**Kick-off: robotic lawn mower for boundary-wire gardens**

A consumer garden brand wants a compact robotic mower to sell under its own name. It will be made under contract, 10,000 a year. The buyers are private households who want the lawn kept short without attending to it, and who will carry, clean and re-blade the machine themselves.

What it must do:

- Keep lawns of up to 800 m² inside a buried signal wire. In 24 hours it must sweep at least twice that area, with a cut at least 190 mm wide.
- Mow at any height from 30 to 50 mm, set at the machine without reaching underneath.
- Run for one hour per charge and recharge within 2 hours.
- Climb and steer on 25° slopes.
- Notice any obstacle ahead that is 70 mm tall or more, and turn away. Return home when it rains.
- Stop blades and drive within 2 s when the emergency stop is pressed, or when the machine is lifted at either end or tipped. This must not depend on software. The machine will be assessed to IEC 60335-2-107.

Limits:

- It must fit the brand's carton: 580 x 460 x 310 mm.
- Mass at most 12 kg.
- IP54. It lives outdoors all season in sun, rain, wet clippings and grit.
- The carrying handle takes 300 N upward, and the emergency stop a 150 N blow.

It must work with two things the brand already sells:

- The dock, which supplies 29.4 V at up to 1.5 A through two sprung fingers, 5 mm wide, at 70 mm centres and 110 mm above the ground. The mower may arrive 12 mm off to either side.
- The hand charger, with a 5.5 x 2.5 mm barrel plug, centre positive.

Blades are a wear item, so the owner must be able to change them with an ordinary screwdriver.

The designer's answer:

I start with the slope, because it sets the masses and the drives. I plan for 10 kg, which is 98 N. Climbing 25° on 116 mm radius wheels takes 98 x sin 25° x 0.116 = 4.8 N m. Rolling drag at a tenth of the weight adds about 1 N m. That is 2.9 N m per wheel if two wheels drive.

**Three wheels, and keeping the nose down**

Four driven wheels would grip better, but they scrub the turf at every turn, and this machine turns all day. I take two driven wheels at the rear, steered by their speed difference, and one castor in front. The castor swivels 198 mm ahead of the cutter's axis. When it turns toward the guard it reaches 63 mm back, which leaves 9 mm between them. Downhill it has to hold back too, and a smooth tyre would slide on wet grass, so it has two rows of twelve lugs, 3.5 mm high.

Each wheel gets a bought 24 V planetary gearmotor rated at 4 N m, with a 7.5 N m peak. At 56 rpm the top speed is 0.68 m/s, and I plan to mow at 0.4. The two motors lie end to end across the tub.

Each shaft runs in two 6001 bearings in a glass-filled nylon block bolted to the tub's wall. On the flat a wheel carries about 32 N, 46 mm outside the outer bearing, and the bearings are 8 mm apart. The outer one sees 32 x 54 / 8 = 216 N. A fivefold shock is 1.1 kN, under half of its static rating.

A flatted 10 mm shaft would crush a polypropylene wheel, so a sintered stainless hexagon hub spreads the torque. The EPDM tyre is stretched on between two flanges and driven by ridges.

I estimate the centre of mass 94 mm ahead of the axle and 125 mm high. At 25° the castor then still carries 98 x (94 cos 25° - 125 sin 25°) / 275 = 12 N. That includes a 1 kg steel bar in the nose. Without it the castor would carry about 5 N, little more than its own weight, and every bump would read as a lift.

The bar matters because the castor is also the lift sensor. Its stem slides in two plain bushes and drops 10 mm when the nose leaves the ground. A magnet in the stem leaves a Hall sensor, and a comparator releases the motor relay.

Against a kerb I allow 150 N at 45° through the castor's axle. At the lower bush that gives 106 x (58 + 24) = 8.7 N m, or 90 MPa in the 9.94 mm stainless journal. Just under its collar the stem is only 6.4 mm thick, so there the nut's clamping has to carry the bending. The preload for that has to be worked out, and the joint tested.

**Blades that give way, and a cut that stays level**

A rigid steel bar, 190 x 30 x 2 mm at 3,000 rpm, holds 13 J and gives it all to whatever it hits. Three pivoting blades of 3 g hold about 1 J each and fold back on a stone. They hang on a 175 mm nylon disc and sweep 210 mm. Each has two holes, so the owner turns it end for end with a cross-head screwdriver.

A brushless motor drives the disc directly: 85 W at 3,000 rpm is 0.27 N m, which is its peak; it is rated for 0.2. A spring pin through hub and shaft holds the disc even if the set screw loosens.

Round the blades stands a guard with 45 pegs. The gaps between them are 11 mm at the tips, and the pegs end 6 mm below the blades. The guard is 251 mm across and fits between wheels whose inner faces are 294 mm apart.

For the height, a 120 mm swing arm would be simple. Over the 20 mm range asked for it tilts by 10 in 120 each way, so one edge of a 190 mm cut stands 16 mm above the other. I lift the motor straight up instead. It sits in a cup that slides in a collar below and on two 6 mm rods above, moved by a stepper with a self-locking Tr8 x 2 screw. The travel is 25 to 55 mm. The screw gives 80 N, and the load is roughly 15 N plus the friction of the rubber wiper that closes the gap.

The worst side load is a stone against the pegs at the lowest cut, with all the tyres' grip behind it, 70 N. It acts 70 mm below the collar, and the rods' guides are 56 mm above it, so the rods take 87 N. If one rod takes it all, it sees about 100 MPa, which suits hardened stainless.

**A shell that feels, a tub that stays dry**

A bumper strip would feel only the front. I float the whole ASA shell on four ball-headed rubber posts, so it gives 6 mm in every horizontal direction. Two magnets over two Hall sensors, each set 5 mm off, tell which way it moved. Its rim is 57 mm above the lawn.

Under it, an ABS tub and an ASA cover close on a foam cord. The cord is 3.5 mm high and squeezed into a 2.4 mm groove. Each of the ten cover screws carries its own bonded seal. A membrane lets the housing breathe, and lip seals close the axles.

At 10,000 a year, moulds pay for nearly all the plastic parts. They ask for walls of mostly 2.5 to 3 mm, draft, rounded roots, and slides only where a side hole or an undercut lies across the pull. Flat metal parts are blanked, the stem and cutter hub are turned, and the bearing seats in the axle blocks are bored after moulding.

**Power, wires and building it**

The dock's 29.4 V is the full voltage of seven lithium-ion cells, so the pack is 7S, 25.9 V and 2.2 Ah, or 57 Wh. An hour's run allows 55 W on average.

The stop button and a 30° tilt switch lie in the relay's coil circuit. The tilt switch stands ahead of the right gearmotor: between the two motors it would take 14 of the 31 mm that their brakes need. The released relay lays the motor rail across 2.2 ohm, which I estimate stops the disc in 1.2 s. Two coils in the nose hear the wire, and two probes on top feel rain. The three large boards use keyed plugs. The cutter's lead has a loop for the lift, and the cover's leads have loops so it can be lifted and unplugged.

Small fittings go into the tub first, then axle units, drum and boards. The lift is screwed together on the bench and lowered in as one. Then come castor, nose weight, contacts, battery and cover. Wheels, guard, disc and blades follow from outside, and the shell snaps on last. For service it pulls off again.

**Against the brief**

The model that follows has neither the brakes nor the lift switches asked for below, and it can't be released without them.

- Area: 0.4 m/s x 0.21 m is 300 m² an hour. With a 3-hour cycle that is 2,400 m² a day against 1,600. To be tested, since it rests on that speed and on the run and recharge below.
- Cut width 210 mm against 190, and height 25 to 55 mm against 30 to 50, set with the keys on top: met.
- One hour's run: to be tested, since it holds only below 55 W average.
- Recharge: 2.2 Ah at 1.5 A is 1.5 h plus the taper. To be tested.
- 25° slope: torque is met, since even at 12 kg a wheel needs 3.5 N m of its rated 4, and the castor's load is met by estimate, 12 N being over twice its own weight. Grip uphill needs a friction of 0.54, to be tested on wet grass. Nose down, the drive wheels carry only 98 x (181 cos 25° - 125 sin 25°) / 275 = 40 N against a pull of 41 N. They would need a friction of about 1, so on wet grass steering straight downhill is **missed**. The castor must hold back as well. Its tyre has the lugs for that, but it still needs a brake: shared by all three wheels, the pull needs only tan 25° = 0.47. How the brake's current passes the free swivel has to be worked out, and the steering tested, above all across the slope: there the castor gives no side grip, and the drive wheels need at least 41 / (98 cos 25° x 181 / 275) = 0.7.
- Obstacles of 70 mm: the rim at 57 meets them; whether so low a touch moves the shell enough is to be tested. Rain return: to be tested.
- Stopping: button, nose lift and tipping past 30° work without software; the time is to be tested. On a steep slope the wheels go on creeping, so there a full stop of the drive is **missed**. When the relay releases, springs must close the castor's brake and one behind each gearmotor, where 31 mm is all there is for both. Whether brakes that flat can be had is to be checked; all three have to fit into the 0.5 kg left under the mass limit, and their current into the 55 W. **Missed** for a tail lifted by the handle. The castor stays down, and until 30° only software notices. Pulling up the handle or the shell's tail must open a switch in the relay's coil circuit. How the handle, which is screwed fast, can give for that and still take 300 N has to be worked out; at what force the switch opens, so that bumps don't trip it, is to be tested.
- IEC 60335-2-107 and IP54: to be tested. So is a season's sun, for which the ABS handle, the polypropylene wheels and the polycarbonate window need UV-stable grades.
- Size: 506 x about 400 x 276 mm, plus 6 mm of shell play each way, for a carton of 580 x 460 x 310. Met.
- Mass: 10 kg is the plan, but usual weights of such parts add up to 11.5 kg. To be tested.
- Handle: the pull presses it up against the cover's bar, and the cover screws carry it on. Bar, cover screws and stop button are to be tested.
- Dock: each contact has a 36 mm straight front, and a finger 12 mm off needs 29: met sideways. In height its edge spans only 110 to 111.2 mm, so the buyer must tell how tall the fingers are, and the contact may need a taller front. The hand charger's socket is 5.5 x 2.5 mm, centre positive: met.
- Blade change: one cross-head screw per blade, open from below: met.
- Cleaning: by brush, with the shell off, is to be tried; a hose is beyond IP54.

One weak spot I don't accept: there is no holding brake, so a stopped mower creeps on a steep slope. The others stay open too. The drives' combined peak of 15 N m can raise the nose, which then cuts them; a current limit that still climbs but keeps the nose down has to be worked out. The wheels have no encoders, so their speed is only estimated; if trials show that it steers badly, they need them. The blades also stop some 95 mm inside the machine's flank, which leaves a strip along walls; whether the buyer takes that has to be asked.

design.py (build123d, millimetres) builds the pieces and their assembly, and ends with product, the parts list, where each made piece names the folder of its shop programs. Its other words: bodies: what moves as one, the first standing still; joins: how the copies of a body hold; joints: a tree, each at 0 in the pose drawn; holds_by: the pair that keeps a setting, or hand, or load; lifted: off the floor for this move; stops: copies that meet at the end of a range; couples: gears, screws, belts and cables; rolls: how it runs on the floor; springs: their two ends; cables: drawn only; order: each copy with the way it comes from, and how far; show: about six seconds of the product at work; comes_out: pulls right out; along: threaded on before the wire is fixed; bends: pressed aside as the other moves; yearly: how many are made in a year; spec: the ratings, loads, sizes and flows of such a product; lead: screwed in along its way; drives: what moves each axis; tools: tool points with their payload; unit: two parts of one bought reducer or screw. Part 1 of 3:

FILE: design.py
import functools
import math

from build123d import *

# The cutter's axis is x = 0 and the nose points to -x. Outlines are corners (x, y, radius), given for y >= 0 and mirrored.

WALL = 3
THIN = 2.5  # wall of the smaller mouldings
DRAFT, PIN_DRAFT = 1.5, 0.55
SHUT_OFF = 3.5  # lean of the faces on which a mould's two halves shut
CORNER, THIN_CORNER = WALL / 2, THIN / 2  # radius of inside corners between walls
ROOT = 0.8  # radius at the roots of bosses and ribs
SIDES = (-1, 1)

# Drive wheels
AXLE_X = 101
WHEEL_R = 116
WHEEL_Y = 147  # inner face
WHEEL_W = 52
TREAD_R = 111.5
RIM_R = 102
LUGS = 24
LUG_PHASE = 6
WHEEL_RIBS = 6
RIM_FLANGE = (3, 2.5)  # on both sides of the tyre's seat: height and thickness
TYRE_KEYS, TYRE_KEY_H = (50, 70, 90, 110, 130), 2  # ridges that drive the tyre, at these angles on each half of the rim
TYRE_STRETCH = 1  # the bore is moulded this much under the rim's radius
HUB_AF = 19
HUB_Z = (2, 25)  # from the wheel's inner face
HUB_COLLAR = (26, 2.8)
WHEEL_WELL_R, CAP_BEAD = 15, 0.6
CAP_FINGER = (6, 1.6, 12)  # width, thickness, depth of the barb
CAP_RAMP = 0.4  # height of the barb's holding face
SHAFT_D = 12
SHAFT_END = (10, 9)  # diameter, and size over the flat

# Axle blocks and gearmotors
WAIST_Y = 110  # the tub's wall between the wheels
GASKET = (1, 0.85)  # free and squeezed
BLOCK_L, BLOCK_FOOT, GEAR_SEAT = 29, 4, 1
NECK = (66, 61, 16.5)  # width, height, length
NECK_CHAMFER = 7
BLOCK_PLATE = (69, 64)
BLOCK_BOLTS = [(u * 25.5, v * 20) for u in SIDES for v in SIDES]
BLOCK_PILOT = 7.2  # round each bolt: it locates the block, and stops on the nut plate when the gasket is squeezed
NUT_PLATE, NUT_PLATE_T = (36.8, 18, -28, 33), 3.42  # half its width and half its gap; its foot and top from the axle
NUT_PLATE_Y = 106.2  # its seat inside the tub's wall
GEAR_D, GEAR_L, GEAR_PCD = 52, 40, 44
CAN_D, CAN_L = 53, 54
MOTOR_HOLE = 54
AXLE_BEARING = (12, 28, 8)  # 6001
AXLE_SEAT_D = 27.94  # a press fit in nylon
AXLE_BEARING_Z = 4.5
AXLE_SEAL = (22, 7)
BONDED_SEAL = (4.9, 8.6, 1)  # captive under each screw that enters the sealed room

# Tub
FLOOR = 81
SEAM, REAR_SEAM = 122, 143
HUMP = (37, 63, 139, 150, 154)  # the seam rises over the axle: four x and its height
GUSSET = (38.5, 66, 138)  # on both sides of each axle block: from the axle, inner end, top
FLANGE, FLANGE_T = 5.5, 4.5
GROOVE = (-0.6, 3, 2.4)  # from, to (out from the wall) and depth
NOTCH_Y = 68
TUB_PLAN = [(165, NOTCH_Y, 22), (213, NOTCH_Y, 8), (204, 121.5, 11), (151.5, 121.5, 8), (140, WAIST_Y, 9), (-10, WAIST_Y, 25), (-50, 140, 25), (-157, 140, 18), (-212, 76, 12)]
SCOOP = (-123, -60, -28, 77, 105)  # front wall, start and end of the ramp, inner wall, ceiling
LEDGE = (137.5, 104)  # front wall and ceiling of the recess between the pillars
POCKET = (166, 190, 76, 111, 120)  # x0, x1, y0, y1, ceiling
MOTOR_PAD = (60, 131, 87, 84)  # x0, x1, inner edge, ceiling
CASTOR_BAY = (40, 93)  # radius, ceiling
RIM_SCREWS = [(x, s * y) for x, y in ((-198, 27), (-138, 122), (-72, 125), (24, 97), (178, 93)) for s in SIDES]
SCREW_BAY = 6.1  # half the width of the cover's recess over each of them
COLLAR, COLLAR_SLOT = (4.65, 6.6, 3), 1.5  # inner and outer radius and depth of the cover's two collars; the second is drawn out so far each way
EARS, EAR = [(-182, s * 111, s * 139) for s in SIDES], (15, 8)  # on the nose's slanting edges, and the way they face; width and reach
COILS = [(-195, s * 64.5) for s in SIDES]
COIL_TOP = 103
WELL_D = 15.6
SOCKET_AT = (151, 32)
SOCKET_Z = 113
SWITCH_AT = (150, -28)
SWITCH_HOLE, SWITCH_WALL = (13, 19.8), 1.7  # cut-out of a 21 x 15 rocker switch for a panel of 2 to 3, its gasket included
GROMMET_Z, GROMMET_D = 112, 10.4
PILOT = {2.9: 2.4, 3.5: 2.9, 4.2: 3.45}  # cored holes for thread-forming screws

# Cover, console and handle
DECK = 164
REAR_DECK = 180
TOWER_PLAN = [(160, 81, 18), (-77, 81, 30)]
PANEL_EDGE = (158, 245)  # rear edge of the console's slope
PANEL_TILT = 7
CREST = 261
CREST_FRONT = (-20, 16)  # where the console's top begins to fall toward the nose, and its angle
PANEL = (62, 112, 140)  # its middle up the slope, length, width
PANEL_T = 3
LCD_X = 19  # on the panel, x runs down the slope from its middle
KEY_AT = [(x, s * 54) for s in SIDES for x in (36, 5)]
KEY_D = 11
STOP_AT = (-32, 52)
SEAL_T = (1, 0.8)  # sealing washers and the motor's gasket, free and squeezed
STOP_FLAT = 7  # from the button's axis, against turning
PANEL_LAP = 6
LCD_VIEW = (38, 72)
WINDOW = (LCD_VIEW[0] + 6, LCD_VIEW[1] + 6, 2, 1)  # length, width, corner, thickness
LCD = (50, 80, 9)
DISPLAY = (-15, 47, 61, 12)  # the board's x0, x1, half width, and its face below the panel's
DISPLAY_SCREWS = [(x, s * y) for x, y in ((20.5, 54), (-10.5, 25)) for s in SIDES]
PROBES = [(2, s * 9) for s in SIDES]
PROBE = (4, 12, 8, 1.2, 2)  # thread, length; the head's diameter, rim and height
HANDLE_X = (194.5, 212.5)  # at its ends
HANDLE_BOW = 6
HANDLE_HALF, HANDLE_WALL = NOTCH_Y - FLANGE - 1, 2.8
HANDLE_H = (11, 17)  # below and above the seam
HANDLE_SCREWS = [(204, s * 52) for s in SIDES]
HANDLE_DRAINS = [(203.5, 208, 15.5, 2.5), (199.5, 210.5, 44.5, 1.5)]  # x0, x1, y, width
HANDLE_MIDDLE = (209, 0)  # where the ribs of both halves meet
POSTS = [(x, s * y, z) for x, y, z in ((-125, 88, DECK), (105, 96, REAR_DECK)) for s in SIDES]
POST_HOLE, POST_SHANK = 13, (14, 12, 9.5)  # the shank at its foot, its top and its neck
POST_H = 32  # deck to the middle of the ball
BALL_D = 15
BALL_LIP = (12, 5.2)  # the bore that a socket's four lips leave under the ball, and the gap between two of them
BALL_SOCKET = (19.4, -9.5, 13.4)  # diameter; mouth and top from the middle of the ball
BUMP_MAGNETS = [(-150, s * 42) for s in SIDES]
BUMP_OFFSET = 5  # each sensor lies this far behind and outside its magnet, so the two tell which way the shell moves
MAGNET = (8, 3)
MAGNET_SEAT = MAGNET[0] + 0.2  # glued
VENT_AT, VENT = (142, 94), (6, 13, 0.4)  # hole; membrane and its thickness

# Shell. Its net: half sections from nose to tail, each from the middle to the foot.
SHELL_NET = [
    [(-292, 0, 40), (-292, 38, 40), (-285, 76, 38), (-273, 111, 34), (-256, 142, 29), (-233, 168, 22), (-205, 187, 14), (-182, 195, 7), (-168, 198, 2), (-160, 199, 0)],
    [(-283, 0, 90), (-283, 38, 90), (-276, 75, 90), (-265, 108, 89), (-248, 138, 86), (-225, 164, 80), (-198, 183, 68), (-175, 193, 50), (-160, 196, 28), (-150, 199, 0)],
    [(-274, 0, 140), (-274, 37, 140), (-267, 74, 139), (-256, 106, 137), (-239, 134, 132), (-216, 159, 122), (-189, 180, 102), (-165, 191, 74), (-148, 196, 40), (-138, 199, 0)],
    [(-243, 0, 181), (-243, 37, 181), (-238, 74, 178), (-229, 105, 171), (-215, 133, 162), (-196, 158, 148), (-173, 178, 124), (-151, 190, 92), (-135, 196, 50), (-124, 199, 0)],
    [(-180, 0, 208), (-180, 39, 208), (-177, 77, 204), (-173, 110, 196), (-166, 139, 185), (-156, 164, 168), (-143, 182, 142), (-129, 191, 105), (-117, 195, 58), (-108, 199, 0)],
    [(-105, 0, 237), (-105, 40, 237), (-105, 80, 232), (-104, 116, 220), (-103, 146, 208), (-101, 172, 191), (-98, 187, 162), (-94, 191, 118), (-90, 195, 62), (-85, 199, 0)],
    [(-35, 0, 257), (-35, 40, 257), (-35, 80, 253), (-35, 118, 241), (-35, 150, 230), (-35, 180, 215), (-35, 190, 188), (-35, 191, 135), (-35, 194, 70), (-35, 198, 0)],
    [(30, 0, 255), (30, 40, 255), (30, 80, 253), (30, 120, 244), (30, 156, 238), (30, 190, 235), (30, 201, 225), (30, 201, 168), (30, 202, 85), (30, 203, 0)],
    [(101, 0, 243), (101, 40, 243), (101, 80, 244), (101, 120, 251), (101, 158, 256), (101, 194, 255), (101, 206, 245), (98, 208, 180), (92, 209, 90), (85, 211, 0)],
    [(180, 0, 231), (180, 40, 231), (179, 80, 230), (175, 120, 231), (174, 158, 233), (174, 194, 232), (168, 206, 223), (152, 208, 165), (135, 209, 80), (120, 211, 0)],
    [(224, 0, 190), (224, 40, 190), (223, 80, 187), (222, 120, 176), (222, 158, 170), (222, 194, 170), (213, 206, 164), (192, 208, 122), (170, 209, 60), (150, 211, 0)],
    [(230, 0, 90), (230, 40, 90), (230, 80, 90), (232, 120, 93), (234, 158, 96), (234, 194, 96), (224, 206, 81), (206, 208, 54), (188, 209, 27), (170, 211, 0)],
]
SHELL_RIM = 57
SHELL_RIM_T = 4.4
SHOULDER = 113  # floor of the scoops ahead of the wheels
WAIST = [(-118, 166, 8), (120, 160, 8), (120, 260, 8), (-212, 260, 8)]
FENDER_R = 130
ARCH_R, ARCH_FRONT_R = 123, 126  # the arch opens toward the nose, where a bump brings it to the tyre
ARCH_Y = 138
SKIRT_END = -35
FENDER_FOOT = (-22, -19, 163)  # the fender's front edge ends on a flat land: x0, x1 and height
TAIL = ((0, 188), (106, 190), (140, 207), (204, 222))  # (y, z) of the rear edge
SLOT = (60, 102, 125)  # half width, lower and upper lip
OPENING = [(165.3, 86, 22), (-81.7, 86, 34)]
SHELL_BEAD = (1.2, 7)  # round the opening and along the tail: height and width
HEM_END = (192, 219)  # (y, z) where the tail's bead runs out on the fender
BUMP = (-6, 6)

# Cutter, drawn at a cutting height of 50
CUT, CUT_RANGE = 50, (25, 55)
BLADE = (45, 18, 0.61)
BLADE_HOLES, BLADE_HOLE_D = 24, 5.6
BLADE_BEVEL = 15
PIVOT_R = 70.5
BLADE_ANGLES = (90, 210, 330)
DISC_R, DISC_STEP, DISC_CONE = 87.5, 80, (53.5, 57.5)
DISC_Z, DISC_TOP = CUT + 1.2, CUT + 9
HUB_BOSS = (24.5, 18.5, 7)  # diameter, across flats, length
HUB_FLANGE = (48, 5)
HUB_NECK = (20, 8.5)
HUB_PCD = 38
SET_SCREW_Z = 9.5  # above the flange's face
CUTTER_SHAFT = (8, 7.5)  # diameter, and size over the flat
CROSS_PIN = (2.5, 16)  # through hub and shaft, level with the set screw
INSERT = (5.6, 6)  # hole and length of an M4 heat-set insert
GUARD_R, GUARD_Z = 125.5, CUT + 17
PEGS, PEG_R, PEG_L = 45, 120.5, 23
GUARD_BAND = (114, 4)  # the plate is thicker over the pegs: from this radius, and how thick
GUARD_SCREW_R = 34.5

CUP_R, CUP_Z, CUP_TOP = 40, CUT + 22, CUT + 122
CUP_LUG_R, LUG_H = 44, 14
CUTTER_MOTOR = (57, 62, 38)  # diameter, length, bolt circle
MOTOR_GASKET = (25, 48)  # bore and outside
ROD_D, ROD_L, ROD_Y = 6, 110, 49
ROD_PLAY, ROD_PRESS, GUIDE_L = 0.25, 0.04, 16
TOP_STOP_Y = 31
LIFT_MAGNET_X = -47.5
LEAD_HOLE_X, LEAD_HOLE = 30, (12, 17)  # it passes the cutter motor's Micro-Fit plug, 11 over its latch
DRUM_R, DRUM_Z, DRUM_TOP = 56.5, FLOOR + WALL, 190
DRUM_SCREW_R, DRUM_FLOOR = 51, 4
DRUM_COLLAR = (40.55, 8)  # the cup's lower guide: bore radius and height
WIRE_NOTCH = (165, 5, 8)  # in the drum's rim, for the low sensor's wires: angle, width, depth
CARRIER_R, CARRIER_SLOT_R, CARRIER_SCREW_R, CARRIER_SCREWS = 69, 48.5, 64, 6
NEMA17 = (42.3, 31, 22, 34)  # side, hole pitch, pilot, length
LEAD, LEAD_SCREW_L = 2, 46
NUT_PCD = 16
LOW_SENSOR_Z = 138
WIPER, WIPER_T = (39.4, 45, 55.6), 1.2  # radius of the lip's edge, of the room that it bends in, and of the flange
WIPER_BEADS, WIPER_GLAND = (47, 54.4), (2, 1.6)  # the flange is the drum's gasket: its beads' radii, and their height free and squeezed

# Castor
SWIVEL_X, TRAIL = -198, 24
CASTOR_R, CASTOR_W, CASTOR_HUB_R = 39, 36, 27
CASTOR_LUGS = (12, 7, 3.5)  # in each of two rows; width and depth of the gaps between them
FORK_T, FORK_IN, FORK_Z, FORK_L = 2.28, 23, 83, 44  # sheet, half width inside, underside and length of the bridge
FORK_END_R, FORK_BEND_R = 9.5, 2.5
FORK_HOLES = (8.2, 6.2)  # for stem and axle
STEM = (18, 9.94, 4.5)  # collar, journal, and end above the groove
STEM_SPIGOT = (8, 8)  # M8, and its length
STEM_CLIP = (8, 1.1)  # groove for a DIN 6799 E-clip
STEM_BUSH = (10, 12, 10, 18, 1)  # flanged plain bush: bore, outside, length, the flange and its thickness
STEM_SEAT_D = 11.92  # a press fit in ABS
STEM_TOWER = (18, 129)  # diameter and top
STEM_DROP = 10  # the castor falls this far when the nose leaves the ground
STEM_MAGNET = (6, 3)
DROP_SENSOR = (-13, 1.5)  # y of its screw, and the air over the stem
CASTOR_BEARING = (6, 19, 6)  # 626
CASTOR_SEAT_D = 18.92  # a press fit in PP
CASTOR_BEARING_Y = 10
CASTOR_FLANGE, CASTOR_STRETCH = (1.8, 2), 0.5  # the hub's two flanges, and how far the tyre's bore is moulded under its seat

# The nose weight keeps the castor down on a 30 degree slope
WEIGHT_X, WEIGHT_Z, WEIGHT = -166, 99, (31.75, 130)  # square bar, and its length
WEIGHT_Y, WEIGHT_HOLE = 50, 4.8

# Charging contacts
HOLDER = (-237.5, -216, 63, 99, 110)  # x0, x1, half width, bottom, top
HOLDER_SCREWS = [(-225, s * 58) for s in SIDES]
CONTACT_Y, CONTACT_W, CONTACT_TIP, CONTACT_T = 35, 55, -248.5, 1.21
CONTACT_NOTCH_X = -241.5
STUD_X = -228  # the terminal's own screw and nut
CONTACT_HOLES = [(STUD_X, s * 10) for s in SIDES]

BATTERY_X, BATTERY_Z, BATTERY = -110, 94, (70, 132, 21)
STRAP_Y, STRAP_Z, STRAP = 86, 117.7, (20, 186, 1.9)
BATTERY_PAD = (20, 100, 2, 4)
BOARD_T = 1.6
MAIN_AT, MAIN = (109, 0, 146), (96, 136)
MAIN_SCREWS = [(x, s * 60) for x in (-42, 42) for s in SIDES]
DRIVER_AT, DRIVER = (-25, 84, 116), (62, 40)
DRIVER_SCREWS = [(u * 27, v * 16) for u in SIDES for v in SIDES]
HEAT_PLATE, HEAT_PLATE_T = (70, 43, 3), 1.9
THERMAL_PAD, THERMAL_PAD_T = (65, 42, 2), 0.5
HALL = (-4, 22, 11, 12, 20)  # from the screw: both ends; width; the sensor; the wires
TILT_SWITCH_AT = (38, 77, 100)  # ahead of the right gearmotor; the room between the motors is for their brakes
CLIPS = [(-88, -112), (-5, -95)]
CLIP_Z, CLIP_EYE = 118, (11, 6)
# Sockets, each on its board. Those on the main board's edges face outward and are given by side and x.
EDGE_SOCKETS = {"left bump": (-1, -32), "battery": (-1, -20.5), "dock": (-1, -9), "left coil": (-1, -0.5), "right coil": (-1, 7.5), "left motor": (-1, 16), "main switch": (-1, 31),
                "right bump": (1, -32), "cutter power": (1, -21.5), "cutter control": (1, -8), "right motor": (1, 16), "tilt": (1, 24.5), "charger": (1, 33)}
TOP_SOCKETS = {"stepper": (-36, -22), "castor": (-36, -7), "high stop": (-36, 4), "low stop": (-36, 15), "rain": (41, -21), "display": (41, 0), "stop": (41, 21)}
DRIVER_SOCKETS = {"power": (25, 0), "control": (6, 15.25), "motor": (-23, 0)}
DRIVER_LATCHES = {"power": 90, "control": 0, "motor": -90}
DISPLAY_SOCKET = (-7.75, 0)
# Plugs by family: the socket's height; the nose's width with two ways, its growth with each further way, and its thickness; the grip's rim along and across, its key or latch, and its length
PLUGS = {"PH": (5.7, 4.3, 2, 2.9, 1.5, 1.4, 0.6, 2.5), "XH": (7.1, 5.7, 2.5, 4.1, 1.5, 1.4, 0.6, 3), "VH": (11.2, 2.4, 3.96, 9.4, 5.5, 1.4, 0.6, 4), "Micro-Fit": (8.5, 8, 3, 2.6, 0.5, 3, 2.8, 5)}
PLUGGED = {
    ("PH", 2): ["left coil", "right coil", "tilt", "rain", "stop"], ("PH", 3): ["left bump", "right bump", "high stop", "low stop", "castor"], ("PH", 6): ["cutter control", "control", "lift motor"],
    ("PH", 10): ["display", "keys"], ("XH", 2): ["dock", "charger", "left motor", "right motor", "main switch"], ("XH", 4): ["stepper"], ("VH", 2): ["cutter power"], ("VH", 3): ["battery"],
    ("Micro-Fit", 2): ["power"], ("Micro-Fit", 8): ["motor"],
}
CABLE_BEND = 3.7  # radius, in diameters


def tan(degrees):
    return math.tan(math.radians(degrees))


def polar(r, degrees):
    return r * math.cos(math.radians(degrees)), r * math.sin(math.radians(degrees))


def ring_of(r, count, start=0):
    return [polar(r, start + 360 * k / count) for k in range(count)]


def whole(half):
    """An outline from its half at y >= 0, anticlockwise."""
    return [*half, *[(x, -y, r) for x, y, r in reversed(half)]]


def oblong(x0, x1, y0, y1, r):
    (x0, x1), (y0, y1) = sorted((x0, x1)), sorted((y0, y1))
    return [(x0, y0, r), (x1, y0, r), (x1, y1, r), (x0, y1, r)]


def outline(corners, grow=0, z=0):
    """The wire round anticlockwise corners (x, y, radius), moved out by grow."""
    marks = []
    for k, (x, y, r) in enumerate(corners):
        here = Vector(x, y, z)
        come = (here - Vector(*corners[k - 1][:2], z)).normalized()
        go = (Vector(*corners[(k + 1) % len(corners)][:2], z) - here).normalized()
        turn = math.atan2(come.cross(go).Z, come.dot(go))
        out = Vector(come.Y + go.Y, -come.X - go.X).normalized()
        here += out * (grow / math.cos(turn / 2))
        r = r and max(r + grow * math.copysign(1, turn), 0.5)
        leg = r * math.tan(abs(turn) / 2)
        marks.append((here - come * leg, here - out * math.copysign(r / math.cos(turn / 2) - r, turn), here + go * leg, r))
    edges = []
    for k, (start, middle, end, r) in enumerate(marks):
        edges.append(Edge.make_line(marks[k - 1][2], start))
        if r:
            edges.append(Edge.make_three_point_arc(start, middle, end))
    return Wire(edges)


def drafted(corners, z0, z1, draft, grow=0, level=None):
    """A prism whose sides lean out by draft as they rise; the corners hold at level (z0 if not given)."""
    level = z0 if level is None else level
    return Solid.make_loft([outline(corners, grow + (z - level) * tan(draft), z) for z in (z0, z1)], ruled=True)


def across(corners, y0, y1, grow=0):
    """A prism along y from a side view, corners (x, z, radius)."""
    return Solid.extrude(Face(Plane.XZ.offset(-y0) * outline(corners, grow)), (0, y1 - y0, 0))


def pin(at, root, tip, d, draft=0):
    """A round post or cored hole along z, d across at its tip and wider by draft toward its root."""
    plane = Plane((*at[:2], root), z_dir=(0, 0, 1 if tip > root else -1))
    length = abs(tip - root)
    return Solid.make_cone(d / 2 + length * tan(draft), d / 2, length, plane) if draft else Solid.make_cylinder(d / 2, length, plane)


def pilot(at, mouth, floor, screw):
    """The cored hole for a thread-forming screw; it narrows from its mouth."""
    return pin(at, mouth, floor, PILOT[screw] - 2 * abs(floor - mouth) * tan(PIN_DRAFT), PIN_DRAFT)


def rib(a, b, root, tip, t=1.5, draft=0.6):
    """A rib from a to b, t thick at its tip."""
    along = (Vector(*b) - Vector(*a)).normalized()
    side = Vector(-along.Y, along.X) * (t / 2)
    corners = [(p.X, p.Y, 0) for p in (Vector(*a) - side, Vector(*b) - side, Vector(*b) + side, Vector(*a) + side)]
    return drafted(corners, *sorted((root, tip)), math.copysign(draft, root - tip), level=tip)


def turned(*points):
    """A solid of revolution about z from (radius, z) points; a third number rounds that corner."""
    return Solid.revolve(Face(Plane.XZ * outline([(*point, 0)[:3] for point in points])), 360, Axis.Z)


def rooted(at, root, tip, d, blend=ROOT, draft=0.6):
    """A drafted post with a rounded root, which stands on a face at the height root."""
    r, sunk = d / 2 + abs(tip - root) * tan(draft), root + math.copysign(0.5, root - tip)
    return Location(at[:2]) * turned((0, sunk), (r + blend + 0.1, sunk), (r + blend + 0.1, root), (r, root, blend), (d / 2, tip), (0, tip))


def crossed(width, reach, z0, z1, level):
    """Two bars at right angles, which widen as they rise."""
    bar = drafted(oblong(-reach, reach, -width / 2, width / 2, 0), z0, z1, 0.6, level=level)
    return bar.fuse(bar.rotate(Axis.Z, 90))


def both(shape):
    return [shape, shape.mirror(Plane.XZ)]


def sharp_edges(part, hollow, where):
    """The sharp edges, hollow or not, whose middle meets the condition where."""
    faces, found = {}, []
    for face in part.faces():
        for edge in face.edges():
            faces.setdefault(edge, []).append(face)
    for edge, pair in faces.items():
        spot = edge @ 0.5
        if len(pair) == 2 and where(spot):
            a, b = (face.normal_at(spot) for face in pair)
            if a.dot(b) < 0.95 and (a.cross(b).dot(edge % 0.5) < 0) == hollow:
                found.append(edge)
    return ShapeList(found)


def outer_edges(part, where=lambda at: True):
    return sharp_edges(part, False, where)


def inner_edges(part, where=lambda at: True):
    return sharp_edges(part, True, where)


def spline(points, t):
    """The point at t (0 to 1) of the cubic B-spline that these points control."""
    spans = len(points) - 3
    knots = [0] * 3 + [k / spans for k in range(spans + 1)] + [1] * 3
    span = min(int(t * spans), spans - 1)
    near = list(points[span:span + 4])
    for step in (1, 2, 3):
        for k in range(3, step - 1, -1):
            share = (t - knots[span + k]) / (knots[span + k + 4 - step] - knots[span + k])
            near[k] = tuple(p + (q - p) * share for p, q in zip(near[k - 1], near[k]))
    return near[3]


@functools.cache
def hull(depth=0):
    """The shell's flowing body, or what lies depth under its skin. The wall thickens toward the rim."""
    net = [[(x, -y, z) for x, y, z in row[:0:-1]] + row for row in SHELL_NET]
    column = functools.cache(lambda v: [spline(row, v) for row in net])
    skin = lambda u, v: Vector(spline(column(v), u))
    rows, count, step, wires = 21, 32, 0.002, []
    for i in range(rows + 1):
        u, points = i / rows, []
        for j in range(count + 1):
            v = j / count
            point = skin(u, v)
            inward = (skin(u, min(v + step, 1)) - skin(u, max(v - step, 0))).cross(skin(min(u + step, 1), v) - skin(max(u - step, 0), v)).normalized()
            thick = 1 + (SHELL_RIM_T / WALL - 1) * min(max((SLOT[1] - point.Z) / (SLOT[1] - SHELL_RIM), 0), 1)
            point += inward * (depth * thick)
            if i in (0, rows):  # both end sections are flat
                top, foot = SHELL_NET[0 if i == 0 else -1][::9]
                point = Vector(point.X, point.Y, top[2] * (point.X - foot[0]) / (top[0] - foot[0]))
            points.append(point - Vector(0, 0, depth * (i in (0, rows) or j in (0, count))))
        wires.append(Wire([Edge.make_spline(points, parameters=list(range(count + 1))), Edge.make_line(points[-1], points[0])]))
    return Solid.make_loft(wires)


def waist_scoop(grow=0):
    """What is scooped out of each side between the shoulder and the fender."""
    dx, dz = polar(FENDER_R - grow, 122)
    with BuildPart() as scoop:
        add(drafted(WAIST, SHOULDER - grow, 300, 4, grow, SHOULDER))
        with Locations(Location((AXLE_X, 200, WHEEL_R), (90, 0, 0))):
            Cylinder(FENDER_R - grow, 200, mode=Mode.SUBTRACT)
        add(across([(AXLE_X + dx, WHEEL_R + dz, 0), (AXLE_X, WHEEL_R, 0), (300, WHEEL_R, 0), (300, 320, 0), (AXLE_X + dx + 60, 320, 0)], 100, 300), mode=Mode.SUBTRACT)
    return both(scoop.part.solid())


@functools.cache
def shell_body(depth=0):
    return hull(depth).cut(*waist_scoop(depth)).solid()


@functools.cache
def under_shell():
    """All that lies below the shell's edge: the rim, the wheel arches and the tail."""
    front, top, back = (Vector(AXLE_X, WHEEL_R) + Vector(polar(r, degrees)) for r, degrees in ((ARCH_FRONT_R, 155), (ARCH_R, 90), (ARCH_R, 5)))
    x0, x1, land = FENDER_FOOT
    with BuildPart() as room:
        with BuildSketch(Plane.XZ.offset(-ARCH_Y)):
            with BuildLine():
                Polyline(front, (x1, land), (x0, land), (SKIRT_END + 6, 152), (SKIRT_END, SHELL_RIM - 10), (280, SHELL_RIM - 10), back)
                ThreePointArc(back, top, front)
            make_face()
        extrude(amount=-130)
        mirror(about=Plane.XZ)
        with BuildSketch(Plane.YZ.offset(AXLE_X + 40)):
            Polygon((-268, 0), (268, 0), (268, TAIL[-1][1]), *TAIL[::-1], *[(-y, z) for y, z in TAIL[1:]], (-268, TAIL[-1][1]), align=None)
        extrude(amount=139)
        add(drafted(oblong(-340, 280, -268, 268, 0), -20, SHELL_RIM, 0))
    return room.part


def nose_slot():
    """The slot through which the dock reaches the contacts; a slide forms it."""
    half, low, high = SLOT
    return Plane((-255, 0, 0), (0, 1, 0), (-1, 0, 0)) * drafted(oblong(-half, half, -high, -low, 9), 0, 90, 1)


def console_opening(grow=0, draft=1):
    return drafted(whole(OPENING), 190, 300, draft, grow, 240)


SOCKET_SEATS = [(x, y, z + POST_H + BALL_SOCKET[2]) for x, y, z in POSTS]


def shell_lip():
    """It hangs under the skin, round the opening."""
    lip_edge = [(-100, 220, 0), (-20, 236, 60), (100, 229, 0), (180, 210, 0), (180, 300, 0), (-100, 300, 0)]
    return console_opening(WALL + 0.4, 0.6).intersect(across(lip_edge, -100, 100)).solid()


def shell_fittings():
    """Under the skin: four seats for the ball sockets and two magnet posts."""
    return [pin(at, 280, at[2], BALL_SOCKET[0] - 0.5, 0.6) for at in SOCKET_SEATS] + [pin(at, 280, DECK + 4, MAGNET[0] + 3.4, 0.6) for at in BUMP_MAGNETS]


def shell_beads():
    """The skin stands a little proud round the console's opening and along the tail's edge."""
    high, width = SHELL_BEAD
    half = [*TAIL[:-1], HEM_END]
    hem = [(-y, z) for y, z in half[:0:-1]] + half
    with BuildPart() as bands:
        with BuildSketch(Plane.YZ.offset(AXLE_X + 40)):
            Polygon(*[(y, z - 5) for y, z in hem], *[(y * 0.98, z + width) for y, z in hem[::-1]], align=None)
        extrude(amount=139)
        add(console_opening(width, -4))
        add(hull(-high), mode=Mode.INTERSECT)
    return bands.solids()


def make_shell():
    with BuildPart() as room:
        add(shell_body(WALL))
        fillet(outer_edges(room.part, lambda at: at.Z > SHOULDER - 2 * WALL), CORNER)
        add(shell_lip(), mode=Mode.SUBTRACT)
        fillet(outer_edges(room.part, lambda at: at.Z > SHOULDER), ROOT)
        add(shell_fittings(), mode=Mode.SUBTRACT)
        fillet(outer_edges(room.part, lambda at: at.Z > SHOULDER and at.X < 0), ROOT)
    with BuildPart() as bores:
        for at in SOCKET_SEATS:
            add(pin(at, at[2] - 1, at[2] + 25, BALL_D, 0.6).cut(pin(at, 280, at[2] - 1, 7.4, 0.6)))
            add(pilot(at, at[2], at[2] + 25, 3.5))
        for at in BUMP_MAGNETS:
            add(pin(at, DECK, DECK + 4 + MAGNET[1], MAGNET_SEAT))
            add(pin(at, DECK, 280, MAGNET[0] - 2.4, 0.5))
        add(hull(WALL - 0.6), mode=Mode.INTERSECT)
    with BuildPart() as shell:
        add(shell_body())
        fillet(inner_edges(shell.part, lambda at: at.Z > SHELL_RIM), CORNER)
        add(shell_beads())
        add(room.part, mode=Mode.SUBTRACT)
        add(under_shell(), mode=Mode.SUBTRACT)
        add([console_opening(), nose_slot(), *bores.solids()], mode=Mode.SUBTRACT)
    return shell.part


AXLE_WALL_Y = WAIST_Y - (SEAM - WHEEL_R) * tan(DRAFT)
BLOCK_Y = AXLE_WALL_Y + GASKET[1]
STEM_Z = FORK_Z + FORK_T
STEM_SEAT = CASTOR_BAY[1] - STEM_BUSH[4] - STEM_Z
STEM_GROOVE = STEM_TOWER[1] + STEM_BUSH[4] + STEM_DROP - STEM_Z
STEM_TOP = STEM_GROOVE + STEM_CLIP[1] + STEM[2]
DROP_POST = (SWIVEL_X, DROP_SENSOR[0], STEM_Z + STEM_TOP + DROP_SENSOR[1])
WEIGHT_SCREWS = [(WEIGHT_X, s * WEIGHT_Y) for s in SIDES]
BUMP_POSTS = [(x + BUMP_OFFSET, y + math.copysign(BUMP_OFFSET + HALL[3], y)) for x, y in BUMP_MAGNETS]
PANEL_PLACE = Location((PANEL_EDGE[0], 0, PANEL_EDGE[1]), (0, PANEL_TILT, 0)) * Location((-PANEL[0], 0, PANEL_T))
DRIVER_POST_Z = DRIVER_AT[2] - THERMAL_PAD_T - HEAT_PLATE_T
GROMMET_PLACES = [Location((TUB_PLAN[-1][0] + (SEAM - GROMMET_Z) * tan(DRAFT), s * CONTACT_Y, GROMMET_Z), (0, -90 - DRAFT, 0)) for s in SIDES]
RIM_SEATS = [(x, y, WALL + (REAR_SEAM if x > AXLE_X else SEAM)) for x, y in RIM_SCREWS]


def axle(side, y):
    """The place on the drive axle at that distance from the middle: z outward, y up."""
    return Plane((AXLE_X, side * y, WHEEL_R), (-side, 0, 0), (0, side, 0)).location


def shifted(points, by):
    return [(x + by[0], y + by[1]) for x, y in points]


def cored(points, root, tip, screw, floor):
    """Bosses for thread-forming screws, and their pilot holes from the tip to the floor."""
    return [pin(at, root, tip, 2.1 * screw, 0.6) for at in points], [pilot(at, tip, floor, screw) for at in points]


@functools.cache
def below_seam(lift=0):
    x0, x1, x2, x3, top = HUMP
    return across([(-320, 0, 0), (320, 0, 0), (320, REAR_SEAM, 0), (x3, REAR_SEAM, 8), (x2, top, 8), (x1, top, 8), (x0, SEAM, 8), (-320, SEAM, 0)], -260, 260, lift)


def rim_band(inner, outer, low, high, draft=0):
    """A band that follows the seam, from inner to outer beyond the wall and from low to high above the seam."""
    with BuildPart() as band:
        add(drafted(whole(TUB_PLAN), 100, 175, draft, outer, SEAM))
        add(drafted(whole(TUB_PLAN), 99, 176, draft, inner, SEAM), mode=Mode.SUBTRACT)
        add(below_seam(high), mode=Mode.INTERSECT)
        add(below_seam(low), mode=Mode.SUBTRACT)
    return band.part


def tub_recesses(inset):
    """The two scoops, the castor's bay and the recess between the pillars, each with a rounded ceiling."""
    (front, ramp, foot, inner, ceiling), (bay, top) = SCOOP, CASTOR_BAY
    with BuildPart() as scoop:
        add(drafted(oblong(front, 20, inner, 200, 12), 60, 120, -8, inset, FLOOR))
        add(across([(-160, 60, 0), (foot + (foot - ramp), 2 * FLOOR - ceiling, 0), (ramp, ceiling, 10), (-160, ceiling, 0)], 50, 220, inset), mode=Mode.INTERSECT)
        fillet(outer_edges(scoop.part, lambda at: at.Z > FLOOR and at.Y < 190), CORNER + inset)
    with BuildPart() as castor_bay:
        add(drafted([(-260, -bay, 0), (SWIVEL_X + bay, -bay, bay - 1), (SWIVEL_X + bay, bay, bay - 1), (-260, bay, 0)], 60, top + inset, -4, inset, FLOOR))
        fillet(outer_edges(castor_bay.part, lambda at: at.Z > top - 1 and at.X > -250), CORNER + inset)
    with BuildPart() as ledge:
        add(drafted([(LEDGE[0], -NOTCH_Y, 22), (195, -NOTCH_Y, 0), (195, NOTCH_Y, 0), (LEDGE[0], NOTCH_Y, 22)], 50, LEDGE[1] + inset, -DRAFT, inset, SEAM))
        fillet(outer_edges(ledge.part, lambda at: at.Z > LEDGE[1] - 1 and at.X < 190), CORNER + inset)
    return [*both(scoop.part.solid()), castor_bay.part, ledge.part]


@functools.cache
def tub_body(inset=0):
    """The tub as a solid, or what lies inset under its skin."""
    x0, x1, y0, top = MOTOR_PAD
    pockets = both(drafted(oblong(*POCKET[:4], 7), 60, POCKET[4] + inset * 0.75, -4, inset * 0.75, FLOOR))
    pad = drafted(oblong(x0, x1, y0, 140, 0), 70, top + inset, -35, inset * 1.2, top)
    with BuildPart() as tub:
        add(drafted(whole(TUB_PLAN), FLOOR + inset, 170, DRAFT, -inset, SEAM))
        for recess in tub_recesses(inset):
            add(recess, mode=Mode.SUBTRACT)
        if inset == WALL:
            fillet(outer_edges(tub.part, lambda at: at.Z < SEAM), CORNER)
        add(pockets, mode=Mode.SUBTRACT)
        if not inset:
            fillet(outer_edges(tub.part, lambda at: at.Z < SCOOP[4] + 1), 2.8)
        add(both(pad if inset else pad.fillet(5, pad.faces().sort_by(Axis.Z)[-1].edges().sort_by(Axis.X)[-1:])), mode=Mode.SUBTRACT)
        if not inset:
            fillet(inner_edges(tub.part), CORNER)
        elif inset == WALL:
            fillet(outer_edges(tub.part, lambda at: at.Z < SEAM), ROOT)
    return tub.part.solid()


def tub_side_holes(side):
    """Holes for the gearmotor and the block's pilots; a slide forms them."""
    return [axle(side, 100) * pin(at, 0, 16, d) for at, d in [((0, 0), MOTOR_HOLE), *[(at, BLOCK_PILOT + 0.3) for at in BLOCK_BOLTS]]]


def tub_nose_holes():
    """For the grommets, each with a flat seat under the flange; a slide forms them."""
    bores = [Solid.make_cylinder(4, 14, Plane((-204, s * CONTACT_Y, GROMMET_Z), z_dir=(-1, 0, 0))) for s in SIDES]
    return [bore.fuse(place * pin((0, 0), CORNER + 0.5, 0, GROMMET_D + 0.2, SHUT_OFF)) for bore, place in zip(bores, GROMMET_PLACES)]


def stem_tower():
    """The tower that guides the castor's stem, with its ribs and the web to the sensor's post."""
    (d, top), bay, axis = STEM_TOWER, CASTOR_BAY[1], (SWIVEL_X, 0)
    ribs = [rib(axis, end, bay, SEAM - 5, 2) for end in (*RIM_SCREWS[:2], (TUB_PLAN[-1][0], 0))]
    return [rooted(axis, bay + WALL, top, d, CORNER), rib(axis, DROP_POST[:2], bay, top - 1, 4), *ribs]


def stem_bore():
    """Seats of the two bushes, each with its lead-in."""
    low, top, r, seat = CASTOR_BAY[1], STEM_TOWER[1], STEM_SEAT_D / 2, STEM_BUSH[2] - STEM_BUSH[4] + 0.5
    return Location((SWIVEL_X, 0)) * turned((0, low), (r + 0.4, low), (r, low + 0.4), (r, low + seat), (r - 0.5, low + seat), (r - 0.3, top - seat), (r, top - seat), (r, top - 0.4), (r + 0.4, top), (0, top))


def flange_ears():
    """An ear on each slanting edge of the nose, with two ribs under it."""
    (width, reach), parts = EAR, []
    for x, y, facing in EARS:
        place = Location((x, y), facing)
        parts.append(place * drafted(oblong(3.5, reach, -width / 2, width / 2, 1.5), SEAM - FLANGE_T, SEAM, DRAFT))
        parts += [place * rib((-2, v), (reach - 2, v), SEAM - FLANGE_T + 1, SEAM - FLANGE_T - 6, 2) for v in (2.5 - width / 2, width / 2 - 2.5)]
    return parts


def axle_gusset():
    """A rib from the floor up the tub's wall, along x; its root is rounded into the floor."""
    (_, end, top), floor, sunk = GUSSET, FLOOR + WALL, FLOOR + 1
    with BuildPart() as gusset:
        add(rib((end, 0), (WAIST_Y, 0), sunk, top))
        add(across([(end, sunk, 0), (WAIST_Y, sunk, 0), (WAIST_Y, top, 0), (end, floor + 8, 0)], -5, 5), mode=Mode.INTERSECT)
        add(drafted(oblong(end - 2, WAIST_Y + 2, -THIN, THIN, 0), sunk, floor, 0))
        fillet(inner_edges(gusset.part), ROOT)
    return gusset.part.solid()


def make_tub():
    floor, bay = FLOOR + WALL, CASTOR_BAY[1]
    sunk = FLOOR + 1
    main = shifted(MAIN_SCREWS, MAIN_AT)
    driver = shifted(DRIVER_SCREWS, DRIVER_AT)
    groups = [
        cored(RIM_SCREWS[:2], bay, SEAM, 4.2, bay + WALL),
        cored(RIM_SCREWS[2:4] + RIM_SCREWS[6:8], sunk, SEAM, 4.2, floor + 2),
        cored(RIM_SCREWS[4:6], SCOOP[4], SEAM, 4.2, SCOOP[4] + THIN),
        cored(RIM_SCREWS[8:], POCKET[4], REAR_SEAM, 4.2, POCKET[4] + 2),
        cored([(BATTERY_X, s * STRAP_Y) for s in SIDES], SCOOP[4], STRAP_Z, 3.5, SCOOP[4] + THIN),
        cored(main[:2], sunk, MAIN_AT[2], 3.5, MAIN_AT[2] - 30),
        cored(main[2:], LEDGE[1], MAIN_AT[2], 3.5, MAIN_AT[2] - 3),
        cored([driver[0], *driver[2:]], sunk, DRIVER_POST_Z, 2.9, DRIVER_POST_Z - 27),
        cored(driver[1:2], sunk, DRIVER_POST_Z, 2.9, DRIVER_POST_Z - 10),
        cored([TILT_SWITCH_AT], sunk - 2, TILT_SWITCH_AT[2], 2.9, floor),
        cored(CLIPS[:1], SCOOP[4], CLIP_Z, 3.5, SCOOP[4] + THIN),
        cored(CLIPS[1:], sunk, CLIP_Z, 3.5, floor + 2),
        cored(WEIGHT_SCREWS, sunk, WEIGHT_Z, 4.2, floor),
        cored([DROP_POST], bay, DROP_POST[2], 2.9, DROP_POST[2] - 26),
    ]
    length, width, _ = BATTERY
    fence = oblong(BATTERY_X - length / 2, BATTERY_X + length / 2, -width / 2, width / 2, 4)
    with BuildPart() as fittings:
        add([boss for bosses, _ in groups for boss in bosses])
        add(drafted(fence, sunk, BATTERY_Z + 8, -0.6, 2.2, BATTERY_Z + 8).cut(drafted(fence, sunk - 1, BATTERY_Z + 9, 0.6, 0.5, BATTERY_Z)))
        add([rib((BATTERY_X - length / 2 - 1, y), (BATTERY_X + length / 2 + 1, y), sunk, BATTERY_Z) for y in (-48, -16, 16, 48)])
        seat = DRUM_R + THIN + 0.3  # the ring that centres the drum, and its ribs
        add(turned((seat, sunk), (seat + 2, sunk), (seat + 1.8, floor + 4), (seat + 0.6, floor + 4), (seat, floor + 2)))
        add([rib(polar(seat + 1, a), polar(reach, a), sunk, floor + 3) for a, reach in ((0, 88), (75, 112), (-75, 112), (160, 78), (-160, 78), (25, 88), (-25, 88))])
        add([rib((x, y), (x, math.copysign(139 if x < 0 else 109, y)), sunk, SEAM - 6) for x, y in RIM_SCREWS[6:8]])
        add(stem_tower())
        add([rib((start, y), (WEIGHT_X + 15, y), sunk, WEIGHT_Z) for start, y in ((WEIGHT_X - 15, -WEIGHT_Y), (SWIVEL_X, 0), (WEIGHT_X - 15, WEIGHT_Y))])
        add([pin(at, sunk, COIL_TOP + THIN, WELL_D + 4, 1) for at in COILS])
        add(rooted(SOCKET_AT, LEDGE[1] + WALL, SOCKET_Z + THIN, WELL_D + 4.4, draft=1))
        reach, gusset = GUSSET[0], axle_gusset()
        add([Location((AXLE_X + u * reach, 0), 90 * side) * gusset for u in SIDES for side in SIDES])
        half, gap, foot, high = NUT_PLATE  # each nut plate stands on two ribs, between a flat seat and two rails
        add(both(drafted(oblong(AXLE_X - half + 2, AXLE_X + half - 2, NUT_PLATE_Y, WAIST_Y + 2, 0), sunk, WHEEL_R + high + 1, -PIN_DRAFT, level=WHEEL_R)))
        add([rib((AXLE_X + u * (half - 3), y), (AXLE_X + u * reach, y), sunk, WHEEL_R + 4) for u in SIDES for y in (NUT_PLATE_Y - 5, 5 - NUT_PLATE_Y)])
        add([low for u in SIDES for low in both(rib(*[(AXLE_X + u * (half + gap) / 2, NUT_PLATE_Y + y) for y in (-5, 1)], sunk, WHEEL_R + foot))])
        add(tub_body(WALL / 2), mode=Mode.INTERSECT)
    with BuildPart() as tub:
        add(tub_body())
        add(below_seam(), mode=Mode.INTERSECT)
        add(rim_band(-1, FLANGE, -FLANGE_T, 0, DRAFT))
        fillet(inner_edges(tub.part), CORNER)
        add(tub_body(WALL), mode=Mode.SUBTRACT)
        add([drafted(oblong(x - 6, -215, y - 6, y + 6, 5), SEAM - FLANGE_T, SEAM, DRAFT) for x, y in HOLDER_SCREWS])
        add(flange_ears())
        add(rim_band(*GROOVE[:2], -GROOVE[2], 1), mode=Mode.SUBTRACT)
        add(fittings.part)
        fillet([edge for edge in inner_edges(tub.part) if edge.is_closed and edge.length < math.pi * DRUM_R], ROOT)  # the roots of the free-standing bosses and wells
        holes = [hole for _, pilots in groups for hole in pilots]
        holes += [pin(at, FLOOR - 1, MAIN_AT[2] - 33, 3.2, PIN_DRAFT) for at in main[:2]]  # the tall posts are cored from below too
        holes.append(pin(DROP_POST, bay - 1, DROP_POST[2] - 29, 2.6, PIN_DRAFT))
        holes += [hole for at in main[2:] for hole in (pin(at, MAIN_AT[2], MAIN_AT[2] - 10, 3.7, 0.6), pilot(at, MAIN_AT[2] - 10, LEDGE[1] + WALL, 3.5))]
        holes += [pin((0, 0), FLOOR - 1, floor + 1, 2 * WIPER[1]), *[pin(at, FLOOR - 1, floor + 1, 4) for at in ring_of(DRUM_SCREW_R, 4, 45)]]
        holes += [pin(at, SEAM - 5, SEAM + 1, 4) for at in HOLDER_SCREWS]
        for at in COILS:
            holes.append(Location(at) * turned((0, FLOOR - 1), (WELL_D / 2, FLOOR - 1), (WELL_D / 2 - 0.3, COIL_TOP, 0.5), (4.5, COIL_TOP), (4.5, COIL_TOP + 4), (0, COIL_TOP + 4)))
        holes.append(Location(SOCKET_AT) * turned((0, LEDGE[1] - 3), (WELL_D / 2, LEDGE[1] - 3), (WELL_D / 2 - 0.15, SOCKET_Z, 0.5), (6.1, SOCKET_Z), (6.1, SOCKET_Z + 4), (0, SOCKET_Z + 4)))
        (x, y), (w, l) = SWITCH_AT, SWITCH_HOLE
        cut_out = oblong(x - w / 2, x + w / 2, y - l / 2, y + l / 2, 0)
        holes += [drafted(cut_out, LEDGE[1] - 1, LEDGE[1] + 4, 0), drafted(cut_out, LEDGE[1] + SWITCH_WALL, LEDGE[1] + 4, 10, 2.5)]
        add(holes + [stem_bore()] + tub_nose_holes() + tub_side_holes(1) + tub_side_holes(-1), mode=Mode.SUBTRACT)
    return tub.part


def make_rim_seal():
    with BuildPart() as seal:
        add(rim_band(GROOVE[0] + 0.4, GROOVE[1] - 0.4, -GROOVE[2] - 0.3, 0.8))
    return seal.part


def handle_plan(half, r):
    (x0, x1), bow = HANDLE_X, HANDLE_BOW
    return [(x0, -half, r), (x1, -half, r), (x1 + bow, 0, 520), (x1, half, r), (x0, half, r), (x0 + bow, 0, 520)]


def handle_bar(half, height, inset=0, r=2):
    """One half of the bar, from the seam up (or down, for a negative height)."""
    way = math.copysign(1, height)
    with BuildPart() as bar:
        add(drafted(handle_plan(half, r), *sorted((REAR_SEAM - way * bool(inset), REAR_SEAM + height - way * inset)), -2 * way, -inset, REAR_SEAM))
        if not inset:
            fillet(bar.faces().sort_by(Axis.Z)[-1 if way > 0 else 0].edges(), 1.4)
    return bar.part.solid()


def screw_bay(x, y, z, inset):
    """The recess over a cover screw. It is open through the nearest wall, so rain runs off over the flange."""
    facing = 180 if (x, y) in RIM_SCREWS[:2] else math.copysign(90, y)
    return Location((x, y), facing) * drafted(oblong(-SCREW_BAY, 45, -SCREW_BAY, SCREW_BAY, SCREW_BAY - 0.1), z - inset, 190, 1, 0.8 * inset)


@functools.cache
def cover_body(inset=0):
    """The cover with its console as a solid, or what lies inset under its skin."""
    (edge_x, edge_z), (front, fall) = PANEL_EDGE, CREST_FRONT
    with BuildPart() as tower:
        add(drafted(whole(TOWER_PLAN), DECK - 8, 290, -DRAFT, -inset, DECK))
        side = [(-100, 140, 0), (180, 140, 0), (180, edge_z - (180 - edge_x) * tan(PANEL_TILT), 0), (edge_x - (CREST - edge_z) / tan(PANEL_TILT), CREST, 110), (front, CREST, 80), (-100, CREST - (front + 100) * tan(fall), 0)]
        add(across(side, -100, 100, -inset), mode=Mode.INTERSECT)
        if not inset:
            fillet(outer_edges(tower.part, lambda at: at.Z > DECK), 5)
    with BuildPart() as cover:
        add(drafted(whole(TUB_PLAN), SEAM - 6, 190, -DRAFT, -inset, SEAM))
        add(across([(-260, 100, 0), (260, 100, 0), (260, REAR_DECK, 0), (HUMP[1] + 6, REAR_DECK, 20), (HUMP[0], DECK, 20), (-260, DECK, 0)], -200, 200, -inset), mode=Mode.INTERSECT)
        if not inset:
            fillet(outer_edges(cover.part, lambda at: at.Z > SEAM), 2.2)
        add(tower.part)
        add([screw_bay(*at, inset) for at in RIM_SEATS], mode=Mode.SUBTRACT)
    return cover.part.solid()

def cover_collars():
    """They locate the cover on two of the tub's bosses. The first, amidships, is round; the second is a slot that points at it, and takes up the difference in shrinkage."""
    (inner, outer, depth), first, second = COLLAR, Vector(RIM_SEATS[6]), Vector(RIM_SEATS[-1])
    way = math.degrees(math.atan2(second.Y - first.Y, second.X - first.X))
    section = Face(Wire.make_polygon([(r, 0, z - WALL) for r, z in ((inner, 0.5), (outer, 0.5), (outer - 0.1, -depth), (inner + 0.75, -depth), (inner + 0.05, 1 - depth))]))
    with BuildPart() as slot:
        add(Location((0, COLLAR_SLOT)) * Solid.revolve(section, 180, Axis.Z))
        add(Solid.extrude(Location((0, COLLAR_SLOT)) * section, (0, -2 * COLLAR_SLOT, 0)))
        add(slot.part.rotate(Axis.Z, 180))
    return [Location(first) * Solid.revolve(section, 360, Axis.Z), Location(second, way + 90) * slot.part.solid()]


def make_cover():
    half_l, half_w = PANEL[1] / 2 - PANEL_LAP, PANEL[2] / 2 - PANEL_LAP
    ends = [(PANEL_PLACE * Location((s * half_l, 0, -PANEL_T))).position.X for s in SIDES]
    bar_top = REAR_SEAM + HANDLE_H[1]
    bosses, pilots = cored(HANDLE_SCREWS, bar_top - 1, REAR_SEAM, 3.5, bar_top - THIN)
    with BuildPart() as bridge:
        add(handle_bar(NOTCH_Y + 4, HANDLE_H[1]))
        add(handle_bar(NOTCH_Y - FLANGE + 1, HANDLE_H[1], THIN, THIN + CORNER), mode=Mode.SUBTRACT)
        fillet(inner_edges(bridge.part), THIN_CORNER)
        add(both(drafted(oblong(HANDLE_X[0] + 3.6, HANDLE_X[1] - THIN, NOTCH_Y - FLANGE + 1, NOTCH_Y + 6, 1), REAR_SEAM + WALL, bar_top + 1, 1)), mode=Mode.SUBTRACT)
        add(bosses + [rib((HANDLE_X[0] + 3.5, y), (HANDLE_X[1] + 1, y), bar_top - 1, REAR_SEAM + 2) for y in (-22, 0, 22)])
        add([rib(at, HANDLE_MIDDLE, bar_top - 1, REAR_SEAM, 2.2) for at in HANDLE_SCREWS])
    with BuildPart() as room:
        add(cover_body(WALL))
        fillet(outer_edges(room.part, lambda at: at.Z > SEAM + 1), CORNER)
    with BuildPart() as cover:
        add(cover_body())
        add(below_seam(), mode=Mode.SUBTRACT)
        add(rim_band(-1, FLANGE, 0, WALL, -DRAFT))
        fillet(inner_edges(cover.part), CORNER)
        add(bridge.part)
        add(room.part, mode=Mode.SUBTRACT)
        add([pin(at, DECK - 1, tip, 6.2, 1) for at in BUMP_POSTS for tip in (DECK + 5, DECK - WALL - 4)])
        add(cover_collars())
        add([rib((x, -104), (x, 104), DECK - 1, DECK - WALL - 6) for x in (-102, -172)])
        holes = pilots + [pilot(at, DECK - WALL - 4, DECK + 3, 2.9) for at in BUMP_POSTS]
        holes += [pin(at, at[2] - WALL - 1, at[2] + 1, 5) for at in RIM_SEATS]
        holes += [pin(at, at[2] - 4, at[2] + 1, POST_HOLE) for at in POSTS] + [pin(at, CREST - 4, CREST + 1, 4.1) for at in PROBES] + [pin(VENT_AT, REAR_DECK - 4, REAR_DECK + 1, VENT[0])]
        add(holes + [drafted(oblong(*ends, -half_w, half_w, 6), 230, 280, 0)], mode=Mode.SUBTRACT)
    return cover.part


def drain_slots():
    low = REAR_SEAM - HANDLE_H[0]
    return [slot for x0, x1, y, width in HANDLE_DRAINS for slot in both(drafted(oblong(x0, x1, y - width / 2, y + width / 2, 0), low - 1, low + HANDLE_WALL, 0))]


def make_handle():
    low = REAR_SEAM - HANDLE_H[0]
    with BuildPart() as handle:
        add(handle_bar(HANDLE_HALF, -HANDLE_H[0]))
        add(handle_bar(HANDLE_HALF, -HANDLE_H[0], HANDLE_WALL), mode=Mode.SUBTRACT)
        add([pin(at, low + 1, REAR_SEAM, 11, 0.6) for at in HANDLE_SCREWS])
        add([rib((x - 7.2, y), (x + 8.2, y), low + 1, REAR_SEAM - 1, 5) for x, y in HANDLE_SCREWS])
        add([rib(at, HANDLE_MIDDLE, low + 1, REAR_SEAM, 2.2) for at in HANDLE_SCREWS])
        add([pin(at, low - 1, REAR_SEAM - WALL, 7.6, 1) for at in HANDLE_SCREWS] + [pin(at, low, REAR_SEAM + 1, 4) for at in HANDLE_SCREWS], mode=Mode.SUBTRACT)
        add(drain_slots(), mode=Mode.SUBTRACT)
    return handle.part


def make_panel():
    _, length, width = PANEL
    half_l, half_w = length / 2 - PANEL_LAP, width / 2 - PANEL_LAP
    spigot = oblong(-half_l + 1.2, half_l - 0.3, -half_w + 0.3, half_w - 0.3, 7)
    bosses, pilots = cored(DISPLAY_SCREWS, -1, -DISPLAY[3], 2.9, -THIN)
    with BuildPart() as panel:
        with BuildSketch():
            RectangleRounded(length, width, 10)
        extrude(amount=-PANEL_T)
        fillet(panel.faces().sort_by(Axis.Z)[-1].edges(), 1.5)
        add(drafted(spigot, -PANEL_T - 2, -1, 0).cut(drafted(spigot, -PANEL_T - 3, 0, 0, -1.4), pin(STOP_AT, -PANEL_T - 3, 0, 28)))  # broken where the stop button's nut and its spanner turn
        add(bosses)
        with BuildSketch(), Locations((LCD_X, 0)):
            RectangleRounded(WINDOW[0] + 0.4, WINDOW[1] + 0.4, WINDOW[2] + 0.2)
        extrude(amount=-WINDOW[3], mode=Mode.SUBTRACT)
        with BuildSketch():
            with Locations((LCD_X, 0)):
                RectangleRounded(*LCD_VIEW, 1)
            with Locations(*KEY_AT):
                Circle(KEY_D / 2)
            with Locations(STOP_AT):
                Circle(8.1)  # 16 mm push button
            with Locations((STOP_AT[0] + STOP_FLAT + 1.1, STOP_AT[1])):
                Rectangle(2, 12, mode=Mode.SUBTRACT)
        extrude(amount=-PANEL_T, mode=Mode.SUBTRACT)
        add(pilots, mode=Mode.SUBTRACT)
    return panel.part


def make_window():
    return flat_plate(*WINDOW)


def make_key():
    """A button on a diaphragm, whose rim holds the panel between two lips."""
    r, switch_top = KEY_D / 2 + 0.2, 5.2 - DISPLAY[3]
    with BuildPart() as key:
        add(turned((0, switch_top), (2, switch_top), (2.2, 0.6), (r - 1.2, 0.6), (r - 1, -PANEL_T - 1), (r + 1.3, -PANEL_T - 1), (r + 1.3, -PANEL_T), (r, -PANEL_T), (r, 0), (r + 0.6, 0), (r, 1.2), (0, 1.2)))
        fillet(key.faces().sort_by(Axis.Z)[-1].edges(), 0.6)
    return key.part


def make_shell_post():
    """It is drawn up through the cover until its collar springs out; the thick flange stays inside."""
    r, waist, (foot, top, neck) = BALL_D / 2, POST_HOLE / 2 + 0.25, [d / 2 for d in POST_SHANK]
    with BuildPart() as post:
        with BuildSketch(Plane.XZ):
            with BuildLine():
                chin = POST_H - math.sqrt(r * r - neck * neck)
                Polyline((neck, chin), (neck, chin - 1), (top, chin - 5), (foot, 5), (waist + 1.75, 1.5), (waist + 1.75, 0), (waist, 0), (waist, -WALL), (waist + 2.25, -WALL), (waist + 2.25, -WALL - 4), (0, -WALL - 4), (0, POST_H + r))
                RadiusArc((0, POST_H + r), (r, POST_H), r)
                RadiusArc((r, POST_H), (neck, chin), r)
            make_face()
        revolve(axis=Axis.Z)
    return post.part


BALL_CATCH = -math.sqrt(BALL_D ** 2 - BALL_LIP[0] ** 2) / 2


def socket_webs(width, lean):
    """Two crossed bars between the lips, width thick at the catch; their sides lean in as they rise."""
    _, mouth, top = BALL_SOCKET
    bar = drafted(oblong(-12, 12, -width / 2, width / 2, 0), mouth, top + 2, -lean, level=BALL_CATCH)
    return [bar.rotate(Axis.Z, a) for a in (45, 135)]


def socket_windows():
    """Over each lip a window passes through the socket's floor, for the steel that forms the lip. It leans on the three sides where that steel shuts on the core."""
    (bore, gap), r, top = BALL_LIP, BALL_D / 2, BALL_SOCKET[2] + 1
    edge = bore / 2 - 0.3
    ring = turned((edge, BALL_CATCH - 0.1), (r + 0.4, BALL_CATCH + 0.5), (r + 0.6, top), (edge - (top - BALL_CATCH) * tan(SHUT_OFF), top))
    return ring.cut(*socket_webs(gap - 0.4, SHUT_OFF)).solids()


def make_post_socket():
    """The ball snaps in behind four lips, and carries the shell on four ribs round the screw's head."""
    (d, mouth, top), (bore, gap), r = BALL_SOCKET, BALL_LIP, BALL_D / 2
    floor = top - THIN
    with BuildPart() as socket:
        add(turned((bore / 2, BALL_CATCH + 1), (bore / 2, BALL_CATCH - 0.8), (r + 0.7, mouth + 1.5), (r + 1.2, mouth + 1.5), (r + 1.2, BALL_CATCH + 1)))
        add(socket_webs(gap, 0.6), mode=Mode.SUBTRACT)
        add(turned((1.9, top), (d / 2 - 0.25, top), (d / 2, mouth), (r + 1.1, mouth), (r + 0.3, mouth + 1.5), (r + 0.1, floor), (1.9, floor)))
        seat = turned((3.7, floor + 1), (3.8, r - 1.1), (r + 1, r - 4.3), (r + 1, floor + 1))
        add(seat.intersect(crossed(1.6, 12, 0, top, r).rotate(Axis.Z, 45)).solids())
        add(socket_windows(), mode=Mode.SUBTRACT)
    return socket.part


def make_tabbed_cap():
    r = WELL_D / 2 + 0.2
    with BuildPart() as cap:
        with BuildSketch():
            Circle(10.5)
            with Locations((0, -10)):
                SlotOverall(13, 7, rotation=90)
        extrude(amount=-THIN)
        fillet(cap.faces().sort_by(Axis.Z)[0].edges(), 0.8)
        add(turned((r - 2, 0), (r, 0), (r, 3.4), (r + 0.25, 4), (r - 0.8, 6), (r - 1.9, 6)))
    return cap.part


def make_rain_probe():
    d, length, head, rim, high = PROBE
    with BuildPart() as probe:
        add(turned((0, -length), (d / 2 - 0.4, -length), (d / 2, 0.4 - length), (d / 2, 0), (head / 2, 0), (head / 2, rim), (head / 2 + rim - high, high), (0, high)))
    return probe.part
